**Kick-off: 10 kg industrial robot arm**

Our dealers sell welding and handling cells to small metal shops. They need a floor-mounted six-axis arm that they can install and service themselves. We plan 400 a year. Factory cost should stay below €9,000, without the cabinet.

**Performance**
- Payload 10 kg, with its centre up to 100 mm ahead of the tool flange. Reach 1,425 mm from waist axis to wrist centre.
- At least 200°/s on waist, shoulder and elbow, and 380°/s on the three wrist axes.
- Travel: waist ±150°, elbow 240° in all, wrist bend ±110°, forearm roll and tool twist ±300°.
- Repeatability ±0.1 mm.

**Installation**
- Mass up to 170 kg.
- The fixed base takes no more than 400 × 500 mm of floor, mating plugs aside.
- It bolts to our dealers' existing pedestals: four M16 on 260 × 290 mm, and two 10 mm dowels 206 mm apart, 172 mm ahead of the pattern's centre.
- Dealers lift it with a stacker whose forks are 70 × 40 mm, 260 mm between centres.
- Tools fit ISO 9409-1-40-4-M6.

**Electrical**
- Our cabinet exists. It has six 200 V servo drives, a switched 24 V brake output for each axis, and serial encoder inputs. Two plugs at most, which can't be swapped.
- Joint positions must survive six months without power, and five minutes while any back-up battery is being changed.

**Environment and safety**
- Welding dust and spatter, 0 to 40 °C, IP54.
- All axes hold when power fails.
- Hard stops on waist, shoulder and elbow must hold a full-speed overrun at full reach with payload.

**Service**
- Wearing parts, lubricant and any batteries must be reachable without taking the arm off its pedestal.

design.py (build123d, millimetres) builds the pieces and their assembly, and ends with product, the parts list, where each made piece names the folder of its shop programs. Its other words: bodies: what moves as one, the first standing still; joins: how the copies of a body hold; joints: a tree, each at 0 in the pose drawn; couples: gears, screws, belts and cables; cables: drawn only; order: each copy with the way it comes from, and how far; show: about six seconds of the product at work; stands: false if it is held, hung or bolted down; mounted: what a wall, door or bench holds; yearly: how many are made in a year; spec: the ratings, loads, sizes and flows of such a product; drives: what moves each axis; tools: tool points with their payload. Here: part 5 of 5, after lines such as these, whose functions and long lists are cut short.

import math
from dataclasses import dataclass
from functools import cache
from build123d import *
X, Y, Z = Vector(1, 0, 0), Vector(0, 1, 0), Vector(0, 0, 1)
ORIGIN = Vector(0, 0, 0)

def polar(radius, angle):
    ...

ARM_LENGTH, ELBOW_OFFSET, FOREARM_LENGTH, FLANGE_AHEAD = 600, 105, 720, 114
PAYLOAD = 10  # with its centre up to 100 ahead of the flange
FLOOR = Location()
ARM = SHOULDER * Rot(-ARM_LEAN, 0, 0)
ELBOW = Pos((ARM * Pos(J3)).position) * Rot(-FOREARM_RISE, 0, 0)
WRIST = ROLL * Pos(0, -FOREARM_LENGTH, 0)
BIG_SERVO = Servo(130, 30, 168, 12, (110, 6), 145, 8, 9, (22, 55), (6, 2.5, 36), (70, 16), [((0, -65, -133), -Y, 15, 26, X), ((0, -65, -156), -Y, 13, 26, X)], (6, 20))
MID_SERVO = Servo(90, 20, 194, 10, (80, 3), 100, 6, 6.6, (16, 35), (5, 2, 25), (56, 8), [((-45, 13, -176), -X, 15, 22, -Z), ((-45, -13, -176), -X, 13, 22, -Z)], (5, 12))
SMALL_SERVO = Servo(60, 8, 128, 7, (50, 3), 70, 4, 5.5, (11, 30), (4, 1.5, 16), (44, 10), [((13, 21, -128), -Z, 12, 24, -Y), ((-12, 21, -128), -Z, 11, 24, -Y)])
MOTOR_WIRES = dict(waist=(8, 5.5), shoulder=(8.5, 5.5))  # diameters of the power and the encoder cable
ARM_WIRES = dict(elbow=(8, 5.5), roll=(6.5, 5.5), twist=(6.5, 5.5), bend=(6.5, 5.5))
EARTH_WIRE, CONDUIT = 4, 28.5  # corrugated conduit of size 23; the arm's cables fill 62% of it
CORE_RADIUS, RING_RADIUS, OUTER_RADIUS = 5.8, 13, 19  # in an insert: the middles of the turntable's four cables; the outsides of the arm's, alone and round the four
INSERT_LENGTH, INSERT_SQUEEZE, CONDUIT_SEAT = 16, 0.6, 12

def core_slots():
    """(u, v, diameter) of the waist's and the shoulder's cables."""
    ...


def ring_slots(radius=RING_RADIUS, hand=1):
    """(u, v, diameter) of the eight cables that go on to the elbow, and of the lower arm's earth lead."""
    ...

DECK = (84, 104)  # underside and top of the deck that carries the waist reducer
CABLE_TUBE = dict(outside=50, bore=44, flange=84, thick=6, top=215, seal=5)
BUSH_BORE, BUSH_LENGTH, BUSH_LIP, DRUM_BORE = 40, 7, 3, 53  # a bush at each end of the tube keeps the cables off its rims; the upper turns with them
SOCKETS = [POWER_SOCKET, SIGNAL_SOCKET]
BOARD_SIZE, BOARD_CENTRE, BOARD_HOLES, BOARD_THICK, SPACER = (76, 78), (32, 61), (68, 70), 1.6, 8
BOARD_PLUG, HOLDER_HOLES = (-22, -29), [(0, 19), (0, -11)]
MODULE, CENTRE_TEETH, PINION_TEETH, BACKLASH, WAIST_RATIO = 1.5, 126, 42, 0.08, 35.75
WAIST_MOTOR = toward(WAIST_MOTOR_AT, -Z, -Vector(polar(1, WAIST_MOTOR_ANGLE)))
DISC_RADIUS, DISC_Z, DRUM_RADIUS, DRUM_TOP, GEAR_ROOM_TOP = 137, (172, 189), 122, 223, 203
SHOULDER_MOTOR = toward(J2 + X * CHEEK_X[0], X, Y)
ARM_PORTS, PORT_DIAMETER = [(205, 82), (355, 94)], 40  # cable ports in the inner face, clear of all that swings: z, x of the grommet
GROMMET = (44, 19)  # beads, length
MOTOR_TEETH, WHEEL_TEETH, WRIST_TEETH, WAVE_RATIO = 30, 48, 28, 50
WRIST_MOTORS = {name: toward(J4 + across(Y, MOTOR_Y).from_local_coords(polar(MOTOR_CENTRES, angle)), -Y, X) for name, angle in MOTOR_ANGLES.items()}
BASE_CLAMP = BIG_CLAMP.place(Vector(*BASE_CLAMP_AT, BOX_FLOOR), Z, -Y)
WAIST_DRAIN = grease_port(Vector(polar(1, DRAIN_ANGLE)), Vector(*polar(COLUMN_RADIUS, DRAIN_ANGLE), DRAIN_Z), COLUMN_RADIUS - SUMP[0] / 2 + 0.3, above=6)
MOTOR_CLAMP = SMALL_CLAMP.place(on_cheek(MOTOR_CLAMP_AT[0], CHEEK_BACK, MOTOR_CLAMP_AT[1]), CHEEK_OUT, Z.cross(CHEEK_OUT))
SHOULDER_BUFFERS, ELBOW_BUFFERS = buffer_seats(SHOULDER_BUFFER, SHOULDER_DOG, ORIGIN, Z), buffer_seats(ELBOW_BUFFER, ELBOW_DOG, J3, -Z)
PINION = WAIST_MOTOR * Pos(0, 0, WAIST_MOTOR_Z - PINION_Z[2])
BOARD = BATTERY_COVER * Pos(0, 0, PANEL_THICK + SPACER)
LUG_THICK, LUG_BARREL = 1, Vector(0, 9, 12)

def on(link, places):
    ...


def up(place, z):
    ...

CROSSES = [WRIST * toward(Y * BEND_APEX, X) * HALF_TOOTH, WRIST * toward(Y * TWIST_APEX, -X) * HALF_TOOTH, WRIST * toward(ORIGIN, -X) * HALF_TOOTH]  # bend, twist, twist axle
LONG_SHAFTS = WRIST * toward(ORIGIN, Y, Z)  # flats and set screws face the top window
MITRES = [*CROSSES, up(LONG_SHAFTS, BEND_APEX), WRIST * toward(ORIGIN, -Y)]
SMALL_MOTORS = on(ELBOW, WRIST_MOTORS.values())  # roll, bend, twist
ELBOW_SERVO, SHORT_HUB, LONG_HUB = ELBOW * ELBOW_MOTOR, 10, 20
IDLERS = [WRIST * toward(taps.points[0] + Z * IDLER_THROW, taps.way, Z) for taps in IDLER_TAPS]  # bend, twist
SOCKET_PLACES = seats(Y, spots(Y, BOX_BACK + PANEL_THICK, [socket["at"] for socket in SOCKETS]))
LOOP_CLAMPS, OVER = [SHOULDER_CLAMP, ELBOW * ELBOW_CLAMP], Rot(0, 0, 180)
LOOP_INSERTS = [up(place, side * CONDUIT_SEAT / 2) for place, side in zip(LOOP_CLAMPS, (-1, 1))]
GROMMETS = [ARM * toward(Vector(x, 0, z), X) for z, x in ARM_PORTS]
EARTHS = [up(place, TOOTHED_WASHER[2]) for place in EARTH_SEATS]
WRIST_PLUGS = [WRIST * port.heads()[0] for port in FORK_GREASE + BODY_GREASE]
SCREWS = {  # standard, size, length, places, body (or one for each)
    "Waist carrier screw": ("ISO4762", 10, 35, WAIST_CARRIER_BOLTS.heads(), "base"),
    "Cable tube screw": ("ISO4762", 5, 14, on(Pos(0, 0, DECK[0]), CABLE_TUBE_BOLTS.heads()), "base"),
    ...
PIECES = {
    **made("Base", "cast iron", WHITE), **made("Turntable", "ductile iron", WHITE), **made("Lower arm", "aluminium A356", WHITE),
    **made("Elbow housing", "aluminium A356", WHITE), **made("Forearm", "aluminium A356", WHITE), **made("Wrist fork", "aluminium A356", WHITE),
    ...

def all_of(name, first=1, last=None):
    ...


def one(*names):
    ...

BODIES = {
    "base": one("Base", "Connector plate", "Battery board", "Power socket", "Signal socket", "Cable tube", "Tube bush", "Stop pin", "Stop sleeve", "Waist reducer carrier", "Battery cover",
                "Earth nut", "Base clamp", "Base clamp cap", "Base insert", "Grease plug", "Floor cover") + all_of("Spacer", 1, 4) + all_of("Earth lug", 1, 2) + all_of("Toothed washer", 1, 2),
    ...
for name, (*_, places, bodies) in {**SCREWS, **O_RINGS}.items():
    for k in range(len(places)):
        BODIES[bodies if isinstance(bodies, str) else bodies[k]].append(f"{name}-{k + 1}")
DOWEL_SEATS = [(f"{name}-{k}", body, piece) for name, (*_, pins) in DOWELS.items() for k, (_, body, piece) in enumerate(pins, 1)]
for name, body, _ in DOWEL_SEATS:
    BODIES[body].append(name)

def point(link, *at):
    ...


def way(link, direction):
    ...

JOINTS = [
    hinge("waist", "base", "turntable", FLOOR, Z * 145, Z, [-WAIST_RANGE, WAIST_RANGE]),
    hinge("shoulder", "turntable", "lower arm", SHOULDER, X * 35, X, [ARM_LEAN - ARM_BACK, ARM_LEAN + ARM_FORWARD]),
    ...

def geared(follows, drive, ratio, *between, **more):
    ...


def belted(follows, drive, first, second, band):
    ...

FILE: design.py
COUPLES = [
    geared("centre gear", "waist", WAIST_RATIO, "Waist reducer input", "Waist reducer carrier", unit=True),
    geared("waist rotor", "centre gear", -CENTRE_TEETH / PINION_TEETH, "Waist pinion", "Centre gear"),
    geared("shoulder rotor", "shoulder", 121, "Shoulder reducer input", "Shoulder reducer carrier", unit=True),
    geared("elbow rotor", "elbow", -121, "Elbow reducer input", "Elbow reducer carrier", unit=True),
    geared("roll input", "roll", -WAVE_RATIO, "Roll reducer input", "Roll reducer output", unit=True),
    belted("roll rotor", "roll input", "Long motor pulley", "Roll pulley", "Motor belt-1"),
    geared("bend input", "bend", -WAVE_RATIO, "Bend reducer input", "Bend reducer output", unit=True),
    belted("bend cross shaft", "bend input", "Wrist pulley-1", "Wrist pulley-4", "Bend belt-1"),
    geared("drive shaft", "bend cross shaft", -1, "Mitre gear-4", "Mitre gear-1"),
    belted("bend rotor", "drive shaft", "Motor pulley-1", "Shaft pulley", "Motor belt-2"),
    geared("twist input", "twist", -WAVE_RATIO, "Twist reducer input", "Twist reducer output", unit=True),
    geared("twist axle", "twist input", -1, "Mitre gear-3", "Mitre gear-5"),
    belted("twist cross shaft", "twist axle", "Wrist pulley-2", "Wrist pulley-3", "Twist belt-1"),
    geared("drive tube", "twist cross shaft", -1, "Tube mitre gear", "Mitre gear-2"),
    belted("twist rotor", "drive tube", "Motor pulley-2", "Tube pulley", "Motor belt-3")]


def drive(joint, watts, k, rated, peak, speed, **more):
    return {"joint": joint, "by": [f"Servo {watts} W-{k}", f"Rotor {watts} W-{k}"], "rated": rated, "peak": peak, "speed": speed, "brake": True, **more}


# Motor torque x ratio x 0.8 (0.7 in the wrist), or the reducer's or belt's rating where that is lower; the elbow's drive limits its peak current. The motors reach 5000 and 6000 rpm.
# With the payload 100 ahead of the flange, gravity asks 22.7 N m of the bend axis and about 160 of the elbow.
DRIVES = [drive("waist", 750, 1, 205, 610, 230), drive("shoulder", 1500, 1, 460, 1380, 230), drive("elbow", 750, 2, 232, 500, 230),
          drive("roll", 200, 1, 35, 98, 430), drive("bend", 200, 2, 27, 56, 430, **{"with": "roll"}), drive("twist", 200, 3, 25, 44, 450, **{"with": "bend"})]

# The drive shaft's tail slides in its bearing, and the tube's tail bearing in its seat. The ear bearing's seat has no shoulder, so that it settles where the bend reducer holds the body.
JOINS = [[*one(a, b), "press"] for a, b in [
    ("Lip seal", "Turntable"), ("Plate dowel-1", "Elbow housing"), *[(name, piece) for name, _, piece in DOWEL_SEATS],
    ("Stop pin", "Base"), ("Stop sleeve", "Stop pin"), ("Tube bush", "Cable tube"), ("Turntable bush", "Turntable"), ("Needle bearing", "Drive tube"), ("Tube tail", "Drive tube"),
    ("Shaft bearing outer", "Wrist fork"), ("Shaft tail bearing outer", "Motor plate"),
    ("Tube bearing inner", "Drive tube"), ("Tube bearing outer", "Wrist fork"), ("Tube tail bearing inner", "Tube tail"), *[(f"Idler bearing inner-{k}", f"Eccentric-{k}") for k in (1, 2)],
    ("Ear bearing inner", "Trunnion"), ("Ear bearing outer", "Wrist fork"), ("Cross bearing outer-1", "Wrist fork"), ("Cross bearing outer-2", "Wrist fork"), ("Cross bearing outer-3", "Trunnion"),
    *[(f"Cross bearing inner-{k}", f"Cross shaft-{k}") for k in (1, 2, 3)]]] + [[*one(a, b), "snap"] for a, b in [
        ("Bore circlip-1", "Wrist fork"), ("Bore circlip-2", "Wrist fork"), ("Bore circlip-3", "Trunnion"), ("Bore circlip-4", "Wrist fork"), ("Shaft circlip", "Drive shaft"), ("Tube circlip", "Tube tail"),
        ("Shoulder grommet", "Lower arm"), ("Grommet", "Lower arm")]] + [[*one(a, b), "clamp"] for a, b in [
            ("Base insert", "Base clamp"), ("Motor insert", "Motor clamp"), ("Shoulder insert", "Cable clamp-1"), ("Elbow insert", "Cable clamp-3")]]


def put(names, link=None, direction=None, travel=60):
    names = [names] if isinstance(names, str) else names
    names = [copy for name in names for copy in (all_of(name) if name in SCREWS else [name] if name[0] == "@" else one(name))]
    return {"put": names, **({"from": way(link, direction), "travel": travel} if direction else {})}


def group(name, *steps):
    return {"group": name, "steps": list(steps)}


def reducer(name, output):
    return [f"{name} reducer {part}" for part in ("case", output, "input")]


def rings(name, k=1):
    return [f"{name} inner-{k}", f"{name} outer-{k}"]


def laid_on(name):
    """An endless belt is laid over its pulleys while it is slack; "wound" stands for that."""
    return {"put": one(name), "in_place": "wound"}


def mitre_steps(k):
    place = MITRES[k - 1]
    return [put(f"Gear shim-{k}", place, -Z), put(f"Mitre gear-{k}", place, -Z), put(f"Mitre set screw-{k}", place, X, 15)]


def clamp_steps(place, first, insert, second, bolts):
    return [put(name, place, Y, 30) for name in (first, insert, second)] + [put(bolts, place, Y)]


def earth_steps(k, fastener, travel):
    return [put(name, EARTHS[k - 1], Z, travel) for name in (f"Toothed washer-{k}", f"Earth lug-{k}", fastener)]


def buffer_steps(name, places):
    return [step for k, place in enumerate(on(ARM, places), 1) for step in (put(f"{name}-{k}", place, Z, 20), put(all_of(f"{name} screw", 2 * k - 1, 2 * k), place, Z, 40))]


def cross_group(k):
    place = CROSSES[k - 1]
    return group(f"cross shaft {k}", put(f"Cross shaft-{k}"), put(rings("Cross bearing", k), place, Z), *mitre_steps(k))


def ear_steps(k, band, *pulleys):
    """Both pulleys go on together with their belt round them; then the idler."""
    place = IDLERS[k - 1]
    return [group(f"belt drive {k}", put([f"Wrist pulley-{n}" for n in pulleys]), laid_on(band)), put(f"@belt drive {k}", place, Z), put([f"Pulley screw-{n}" for n in pulleys], place, Z),
            group(f"idler {k}", put(f"Eccentric-{k}"), put(rings("Idler bearing", k), place, Z)), put(f"@idler {k}", place, Z), put(f"Idler screw-{k}", place, Z)]


def wrist_motor_steps(k, name):
    place = SMALL_MOTORS[k - 1]
    return [group(f"wrist motor {k}", put([f"Servo 200 W-{k}", f"Rotor 200 W-{k}"]), put(name, place, Z), put(f"Pulley set screw-{k}", place, X, 15)),
            put(f"@wrist motor {k}", place, -Z, 200), put(all_of("Wrist motor screw", 4 * k - 3, 4 * k), place, -Z, 200)]


ORDER = [
    put("Base"), put("Grease plug-1", FLOOR, WAIST_DRAIN.way), put(["Waist dowel", "Stop pin"], FLOOR, Z), put("Stop sleeve", FLOOR, Z), *earth_steps(2, "Bonding screw-1", 60),
    group("base clamp", put("Base clamp"), put("Base insert", FLOOR, Z), put("Base clamp cap", FLOOR, Z)), put("@base clamp", FLOOR, Y, 130), put("Base clamp screw", FLOOR, -Z),
    group("waist reducer", put(reducer("Waist", "carrier")), put("Waist case O-ring", FLOOR, Z), put("Waist carrier O-ring", FLOOR, -Z), put("Centre gear", FLOOR, Z), put("Centre gear screw", FLOOR, Z)),
    group("waist", put("Turntable"), put(["Lip seal", "Main dowel-1"], FLOOR, -Z, 100), put("Main dowel-2", FLOOR, X), put("Turntable bush", FLOOR, Z, 20),
          put("@waist reducer", FLOOR, -Z, 120), put("Waist case screw", FLOOR, -Z, 80)),
    put("@waist", FLOOR, Z, 80), put("Waist carrier screw", FLOOR, -Z, 130),
    group("cable tube", put("Cable tube"), put("Cable tube O-ring", FLOOR, Z, 150), put("Tube bush", FLOOR, -Z)), put("@cable tube", FLOOR, -Z, 240), put("Cable tube screw", FLOOR, -Z, 110),
    put("Grease plug-2", FLOOR, Z), put("Grease plug-3", FLOOR, -X),
    *clamp_steps(MOTOR_CLAMP, "Motor clamp-1", "Motor insert", "Motor clamp-2", "Motor clamp screw"),
    *clamp_steps(LOOP_CLAMPS[0], "Cable clamp-1", "Shoulder insert", "Cable clamp-2", all_of("Clamp screw", 1, 2)),
    group("waist motor", put(["Servo 750 W-1", "Rotor 750 W-1"]), put("Motor O-ring-1", FLOOR, -Z), put("Waist pinion", FLOOR, -Z), put("Pinion set screw", PINION, X, 15)),
    put("@waist motor", FLOOR, Z, 340), put("Waist motor screw", FLOOR, Z, 320),
    {"put": one("Cable guide"), "path": [[0, 0, 5], [0, 120, 0]]}, put("Guide screw", FLOOR, Z, 40),
    group("connector plate", put("Connector plate"), put(["Power socket", "Signal socket"], FLOOR, Y), put("Socket screw", FLOOR, Y), put("Earth screw", FLOOR, Y), *earth_steps(1, "Earth nut", 60)),
    put("@connector plate", FLOOR, Y), put("Connector plate screw", FLOOR, Y),
    group("battery", put("Battery cover"), put(all_of("Spacer", 1, 4), FLOOR, -Y), put("Battery board", FLOOR, -Y), put("Board screw", FLOOR, -Y)),
    put("@battery", FLOOR, Y), put("Battery cover screw", FLOOR, Y),
    group("shoulder reducer", put(reducer("Shoulder", "carrier")[:2]), put("Shoulder case O-ring", FLOOR, -X, 90), put("Shoulder carrier O-ring", FLOOR, X)),
    put("@shoulder reducer", FLOOR, X, 200), put("Shoulder case screw", FLOOR, X, 140),
    group("shoulder motor", put(["Servo 1500 W", "Rotor 1500 W"]), put("Shoulder motor O-ring", FLOOR, X, 70), put("Shoulder reducer input", FLOOR, X), put("Shoulder draw screw", FLOOR, X, 100)),
    put("@shoulder motor", FLOOR, -X, 180), put("Shoulder motor screw", FLOOR, -X, 220),

    group("arm", put("Lower arm"), put(all_of("Main dowel", 3, 4), FLOOR, -X), *buffer_steps("Shoulder buffer", SHOULDER_BUFFERS), *buffer_steps("Elbow buffer", ELBOW_BUFFERS),
          *earth_steps(3, "Bonding screw-2", 100), put(["Shoulder grommet", "Grommet"], FLOOR, -X, 30)),
    put("@arm", FLOOR, X, 160), put("Shoulder carrier screw", FLOOR, X, 140),
    group("elbow reducer", put(reducer("Elbow", "carrier")[:2]), put("Elbow case O-ring", FLOOR, -X), put("Elbow carrier O-ring", FLOOR, X)),
    group("elbow", put("Elbow housing"), put(["Plate dowel-1", "Wrist dowel-7"], ELBOW, Y, 20), put("Elbow dowel", FLOOR, X), put("Wrist dowel-1", ELBOW, -Y),
          put("@elbow reducer", FLOOR, X, 90), put("Elbow case screw", FLOOR, X), put("Grease plug-6", FLOOR, -X)),
    put("@elbow", FLOOR, -X, 100), put("Elbow carrier screw", FLOOR, X, 120),
    put(["Shoulder cover", "Elbow cover"], FLOOR, X, 110), put("Hub cover screw", FLOOR, X, 110), put(all_of("Grease plug", 4, 5), FLOOR, X, 110),
    group("roll reducer", put(reducer("Roll", "output")), put("Roll pulley", ELBOW, Y), put("Wheel set screw", LONG_SHAFTS, X, 20)),
    put("@roll reducer", ELBOW, -Y, 100), put("Roll case screw", ELBOW, -Y), put(one("Roll bearing inner", "Roll bearing outer"), ELBOW, -Y), put("Roll bearing screw", ELBOW, -Y),
    group("adapter", put("Forearm adapter"), put("Roll dowel", ELBOW, Y), put("Wrist dowel-2", ELBOW, -Y)),
    put("@adapter", ELBOW, -Y), put(["Adapter ring screw", "Adapter screw"], ELBOW, -Y),
    put("Forearm", ELBOW, -Y), put("Root screw", ELBOW, -Y, 40), put("Root collar", ELBOW, -Y, 400), put("Collar screw", ELBOW, Z, 30), put("Fork dowel", ELBOW, -Y),
    group("drive shaft", put("Drive shaft"), put("Shaft circlip", WRIST, -Y, 30), put(rings("Shaft bearing"), WRIST, -Y), *mitre_steps(4)),
    group("drive tube", put("Drive tube"), put("Needle bearing", WRIST, Y), put("Tube tail", WRIST, Y), put(rings("Tube bearing"), WRIST, -Y),
          put("Tube gear shim", WRIST, -Y), put("Tube mitre gear", WRIST, -Y), put("Tube set screw", LONG_SHAFTS, X, 15)),
    cross_group(1), cross_group(2), cross_group(3),
    group("fork", put("Wrist fork"), put("Wrist dowel-3", WRIST, X), put("@drive shaft", WRIST, Y, 90), put("Bore circlip-4", WRIST, Y, 540), put("@drive tube", WRIST, Y, 520),
          *[step for k in (1, 2) for step in (put(f"@cross shaft {k}", CROSSES[k - 1], Z), put(f"Bore circlip-{k}", CROSSES[k - 1], Z))]),
    put("@fork", WRIST, -Y, 500), put("Fork screw", WRIST, -Y, 240),
    group("twist reducer", put(reducer("Twist", "output")), *mitre_steps(5)),
    group("tilting body", put("Tilting body"), put("Wrist dowel-4", WRIST, X), put("Wrist dowel-5", WRIST, -Y), put("@twist reducer", WRIST, -Y, 100), put("Twist case screw", WRIST, -Y)),
    put("@tilting body", WRIST, -Y, 120), put(reducer("Bend", "output"), WRIST, X), put("Bend case screw", WRIST, X), put("Bend output screw", WRIST, -X, 90),
    group("trunnion", put("Trunnion"), put(rings("Ear bearing"), WRIST, X), put("@cross shaft 3", WRIST, -X), put("Bore circlip-3", WRIST, -X)),
    put("@trunnion", WRIST, -X), put("Trunnion screw", WRIST, -X), *ear_steps(1, "Bend belt", 1, 4), *ear_steps(2, "Twist belt", 2, 3),
    *[put(f"Wrist grease plug-{k}", place, Z, 30) for k, place in enumerate(WRIST_PLUGS, 1)],
    group("left cover", put("Stepped cover"), put("Pulley lid", WRIST, -X)), put("@left cover", WRIST, X), put("Stepped cover screw", WRIST, X), put("Pulley lid screw", WRIST, X),
    put("Flat cover", WRIST, -X), put("Flat cover screw", WRIST, -X),
    group("flange", put("Tool flange"), put("Wrist dowel-6", WRIST, Y)), put("@flange", WRIST, -Y), put("Flange screw", WRIST, -Y),
    put("Flange disc", WRIST, -Y), put("Disc screw", WRIST, -Y),
    put(rings("Tube tail bearing"), ELBOW, Y), laid_on("Motor belt-1"), put("Tube pulley", ELBOW, Y), put("Tube circlip", ELBOW, Y), put("Tube pulley screw", ELBOW, Z, 90), laid_on("Motor belt-3"),
    put("Shaft pulley", ELBOW, Y), put("Shaft pulley screw", ELBOW, Z, 90), laid_on("Motor belt-2"),
    group("motor plate", put("Motor plate"), put(rings("Shaft tail bearing"), ELBOW, -Y, 20)),
    {"put": ["@motor plate"], "path": [way(ELBOW, Y * 10), way(ELBOW, Z * 160)]}, put("Motor plate screw", ELBOW, Y, 25),
    *wrist_motor_steps(1, "Long motor pulley"), *wrist_motor_steps(2, "Motor pulley-1"), *wrist_motor_steps(3, "Motor pulley-2"),
    put("Belt cover", ELBOW, -X), put("Belt cover screw", ELBOW, -X), put("Top cover", ELBOW, Z), put("Top cover screw", ELBOW, Z),
    group("elbow motor", put(["Servo 750 W-2", "Rotor 750 W-2"]), put("Motor O-ring-2", FLOOR, X), put("Elbow reducer input", FLOOR, X), put("Elbow draw screw", FLOOR, X)),
    put("@elbow motor", FLOOR, -X, 170), put("Elbow motor screw", FLOOR, -X, 230),
    *clamp_steps(LOOP_CLAMPS[1], "Cable clamp-3", "Elbow insert", "Cable clamp-4", all_of("Clamp screw", 3, 4)),
    put("Floor cover", FLOOR, -Z), put("Floor cover screw", FLOOR, -Z)]


def along(body, link, at, direction, side=X, offset=(0, 0)):
    """A point of a cable, set off from the middle of its bundle toward side and square to it."""
    ahead = Vector(direction).normalized()
    side = (side - ahead * side.dot(ahead)).normalized()
    return [body, point(link, Vector(at) + side * offset[0] + ahead.cross(side) * offset[1]), way(link, ahead)]


def into_plug(body, place, servo, k):
    at, out = servo.outlet(k)
    return [body, point(place, at), way(place, -out)]


def through_insert(body, place, slot):
    return [along(body, place, Z * side * INSERT_LENGTH / 2, Z, X, slot) for side in (-1, 1)]


def socket_back(k, direction, offset=(0, 0)):
    return along("base", SOCKET_PLACES[k], Z * -SOCKETS[k]["back"], direction, X, offset)


def lug_end(body, k, direction):
    return along(body, EARTHS[k], LUG_BARREL, direction)


def up_the_waist(slot):
    """Through the clamp in the base, and up the cable tube between its bushes."""
    low, high = DECK[0] - CABLE_TUBE["thick"] - BUSH_LIP, DRUM_TOP + 1 + BUSH_LIP
    return [*through_insert("base", BASE_CLAMP, slot), along("base", FLOOR, (0, 45, low - 45), -Y, X, slot), along("base", FLOOR, Z * low, Z, X, slot), along("turntable", FLOOR, Z * high, Z, X, slot)]


# The loops at shoulder and elbow are 760 and 800 long, for their joints' whole ranges. They run in corrugated PA12 conduit, which is held at both ends and stands
# behind the lower arm in bends of three diameters' radius or more, 50 clear of each other. Their points are listed on the nearer link
# A rib in each clamp's mouth holds the conduit by a groove and lets it turn, so that only the cables twist; rib and grooves are not drawn
# Motor cables and the arm's earth lead are robot cables, rated for a twist of 540 degrees a metre either way
LOOP_SPANS = 16
SHOULDER_LOOP = (160, (-20, 350, 660), (-390, 280, 250), (-270, -100, 550), (-110, -20, 300), 150)  # a Bezier curve: lead from its start, free poles, lead to its end
ELBOW_LOOP = (140, (-100, 270, 570), (210, 120, 560), (-210, 360, 340), (-50, 620, 670), 200)
FAN_RADIUS, FAN_LEAN = 35, 15  # the bundle's arc behind the elbow's clamp, and its lean away from the barrel
FAN_TURNS = dict(elbow=150, roll=150, twist=90, bend=70)  # how far each motor's cables follow it


def free_loop(bodies, start, end, shape, slot):
    """From one place to another, along the z of each; the bundle's twist is spread over the length."""
    lead, *poles, tail = shape
    curve = Edge.make_bezier(start.position, up(start, lead).position, *poles, up(end, -tail).position, end.position)
    steps, sides = [k / LOOP_SPANS for k in range(LOOP_SPANS + 1)], [start.x_axis.direction]
    for ahead in (curve % t for t in steps[1:]):
        sides.append((sides[-1] - ahead * sides[-1].dot(ahead)).normalized())
    twist = math.degrees(math.atan2(-sides[-1].dot(end.y_axis.direction), sides[-1].dot(end.x_axis.direction)))
    return [along(bodies[t > 0.5], FLOOR, curve @ t, curve % t, side.rotate(Axis(ORIGIN, curve % t), twist * t), slot) for t, side in zip(steps, sides)]


def shoulder_loop(slot=(0, 0)):
    start, end = up(LOOP_INSERTS[0], INSERT_LENGTH / 2), GROMMETS[0]
    return [along("turntable", start, ORIGIN, Z, X, slot), *free_loop(("turntable", "lower arm"), up(start, CONDUIT_SEAT), up(end, -CONDUIT_SEAT), SHOULDER_LOOP, slot),
            along("lower arm", end, ORIGIN, Z, X, slot)]


def elbow_loop(slot=(0, 0)):
    start, end = GROMMETS[1] * Rot(180, 0, 0), up(LOOP_INSERTS[1], -INSERT_LENGTH / 2)
    return [along("lower arm", start, ORIGIN, Z, X, slot), *free_loop(("lower arm", "elbow housing"), up(start, CONDUIT_SEAT), up(end, -CONDUIT_SEAT), ELBOW_LOOP, slot),
            along("elbow housing", end, ORIGIN, Z, X, slot)]


def to_lower_arm(k):
    """The way of the harness's k-th arm cable, from the base's clamp into the hollow arm."""
    wide, slot = ring_slots(OUTER_RADIUS)[k][:2], ring_slots()[k][:2]
    return [*up_the_waist(wide), *[along("turntable", FLOOR, at, ahead, X, slot) for at, ahead in (((-29, 22, 290), (-1, 1, 3)), ((-33, 38, 360), Z))],
            through_insert("turntable", LOOP_INSERTS[0], slot)[0], *shoulder_loop(slot), along("lower arm", GROMMETS[0], Z * GROMMET[1], Z, X, slot)]


def past_clamp(angle, slot):
    """On the arc in which the bundle turns back from the elbow's clamp toward the motors."""
    centre = Rot(0, 0, -FAN_LEAN) * Pos(-FAN_RADIUS, 0, 0)
    return along("elbow housing", up(LOOP_INSERTS[1], INSERT_LENGTH / 2) * centre * Rot(0, -angle, 0) * centre.inverse(), ORIGIN, Z, X, slot)


def to_elbow(k, turn):
    slot, (low, high) = ring_slots()[k][:2], (z for z, _ in ARM_PORTS)
    return [*to_lower_arm(k), along("lower arm", ARM, (146, 0, low + 46), Z, Y, slot), along("lower arm", ARM, (146, 0, high - 40), Z, Y, slot),
            along("lower arm", GROMMETS[1], Z * GROMMET[1], -Z, X, slot), *elbow_loop(slot), through_insert("elbow housing", LOOP_INSERTS[1], slot)[1],
            *[past_clamp(turn * part, slot) for part in (0.5, 1)]]


def motor_cable(motor, k, number):
    """The power (k = 0) or encoder (k = 1) cable of one motor."""
    if motor in MOTOR_WIRES:
        slot = core_slots()[2 * number + k][:2]
        way_on = up_the_waist(slot) + through_insert("turntable", MOTOR_CLAMP, slot)
    else:
        way_on = to_elbow(2 * (number - len(MOTOR_WIRES)) + k, FAN_TURNS[motor])
    if motor == "waist":
        way_on += [*[along("turntable", WAIST_MOTOR, (14 * k - 7, 58, z), -Z) for z in (-90, -200)], along("turntable", WAIST_MOTOR, (7 * k - 33, 35 - 13 * k, -238 - 8 * k), (-1, -1, 0)),
                   into_plug("turntable", WAIST_MOTOR, MID_SERVO, k)]
    elif motor == "shoulder":
        way_on += [along("turntable", FLOOR, (-150 - 15 * k, -22 + 11 * k, 275), -X, Y), into_plug("turntable", SHOULDER_MOTOR, BIG_SERVO, k)]
    elif motor == "elbow":
        z = 13 - 26 * k
        way_on += [along("elbow housing", ELBOW, (-190, 52, z), -X, Z), along("elbow housing", ELBOW, (-232, 0, z), -Y, Z), into_plug("elbow housing", ELBOW_SERVO, MID_SERVO, k)]
    else:
        below = [along("elbow housing", ELBOW, (-28 - 18 * k, 90 - 4 * k, 52 - 8 * k), (-1, -4, 1))] * (motor == "roll")  # up into its plugs
        way_on += below + [into_plug("elbow housing", ELBOW * WRIST_MOTORS[motor], SMALL_SERVO, k)]
    return {"d": {**MOTOR_WIRES, **ARM_WIRES}[motor][k], "finish": "black rubber", "through": [socket_back(k, -Z, polar(0.3 * SOCKETS[k]["bore"], 30 + 60 * number)), *way_on]}


def earth_lead(*through):
    return {"d": EARTH_WIRE, "finish": "yellow rubber", "through": list(through)}


# Supply, all from the cabinet, which is left out:
# - motor rails: one three-phase servo drive each, 200 V, through the power socket and each motor's power cable, with earth: shoulder 9 A (27 A peak,
#   1.5 mm2, 40 A poles), waist and elbow 4 A (12 A peak, 1 mm2, 23 A poles), roll, bend and twist 1.5 A (4.5 A peak, 0.5 mm2, 13 A poles);
# - brake rail: 24 V, 3 A in all, one switched output for each brake, on a pair in the same power cable;
# - encoder rail: 5 V, 0.6 A, with a serial pair to each drive, through the signal socket and each motor's encoder cable;
# - back-up rail: 4.2 V, 0.3 mA, from the battery board to the back of the signal socket, and on a pair in each encoder cable.
# Each drive guards its motor against overload. The cabinet's two-channel stop circuit takes the torque off all drives and drops the brakes.
# The supply's earth comes in on the fourth 40 A pole. Leads of 2.5 mm2 take it to the connector plate and the base, and on to the lower arm; turntable and
# elbow housing are earthed through their motors, each by a core of its power cable. The arm has no other sensor, button or fan.
CABLES = [motor_cable(motor, k, number) for number, motor in enumerate([*MOTOR_WIRES, *ARM_WIRES]) for k in (0, 1)] + [
    {"d": 3, "finish": "red rubber", "through": [along("base", BOARD, (*BOARD_PLUG, BOARD_THICK), Z), along("base", FLOOR, (56, 175, 24), -Y), along("base", FLOOR, (36, 155, 20), -X, Z),
                                                 along("base", FLOOR, (-24, 178, 20), (-1, 1, 0), Z), socket_back(1, Z)]},  # long enough to change the cells while it is plugged
    earth_lead(socket_back(0, -Z), along("base", FLOOR, (-34, 182, 62), (1, 0, -2)), lug_end("base", 0, -Z)),
    earth_lead(socket_back(0, -Z, (0, -EARTH_WIRE)), along("base", FLOOR, (-38, 185, 62), (1, 0, -1)), along("base", FLOOR, (-16, 200, 57), Y), along("base", FLOOR, (-12, 214, 71), Z), lug_end("base", 1, -Z)),
    earth_lead(lug_end("base", 1, Z), along("base", FLOOR, (-12, 215, 70), -Z), along("base", FLOOR, (-12, 200, 55), -Y), *to_lower_arm(-1), lug_end("lower arm", 2, -Z)),
    *[{"d": CONDUIT, "finish": "light grey plastic", "through": loop()} for loop in (shoulder_loop, elbow_loop)]]

product = {
    "name": "Six-axis industrial robot arm, 10 kg, 1425 mm",
    "yearly": 400,
    "pieces": PIECES,
    "bodies": BODIES,
    "joins": JOINS,
    "joints": JOINTS,
    "couples": COUPLES,
    "drives": DRIVES,
    "tools": [{"on": "Tool flange-1", "at": point(WRIST, 0, -FLANGE_AHEAD, 0), "payload_kg": PAYLOAD}],
    "cables": CABLES,
    "order": ORDER,
    "show": [{"move": {"waist": -50, "shoulder": 55, "elbow": -5, "bend": 55}, "seconds": 1.5},
             {"move": {"waist": -35, "shoulder": 65, "elbow": -5, "roll": 45, "bend": 60, "twist": -90}, "seconds": 0.8},
             {"move": {"waist": 45, "shoulder": 65, "elbow": -5, "roll": -45, "bend": 60, "twist": 90}, "seconds": 1.7},
             {"move": {"waist": 20, "shoulder": 20, "elbow": 35, "roll": 0, "bend": -70, "twist": 180}, "seconds": 1.2},
             {"move": {"waist": 0, "shoulder": 0, "elbow": 0, "roll": 0, "bend": 0, "twist": 0}, "seconds": 1}],
    "stands": False,
    "mounted": ["Base-1"],
    "spec": {"grams": 145000, "mates": [["Tool flange-1", "PCD 40"]]},
}
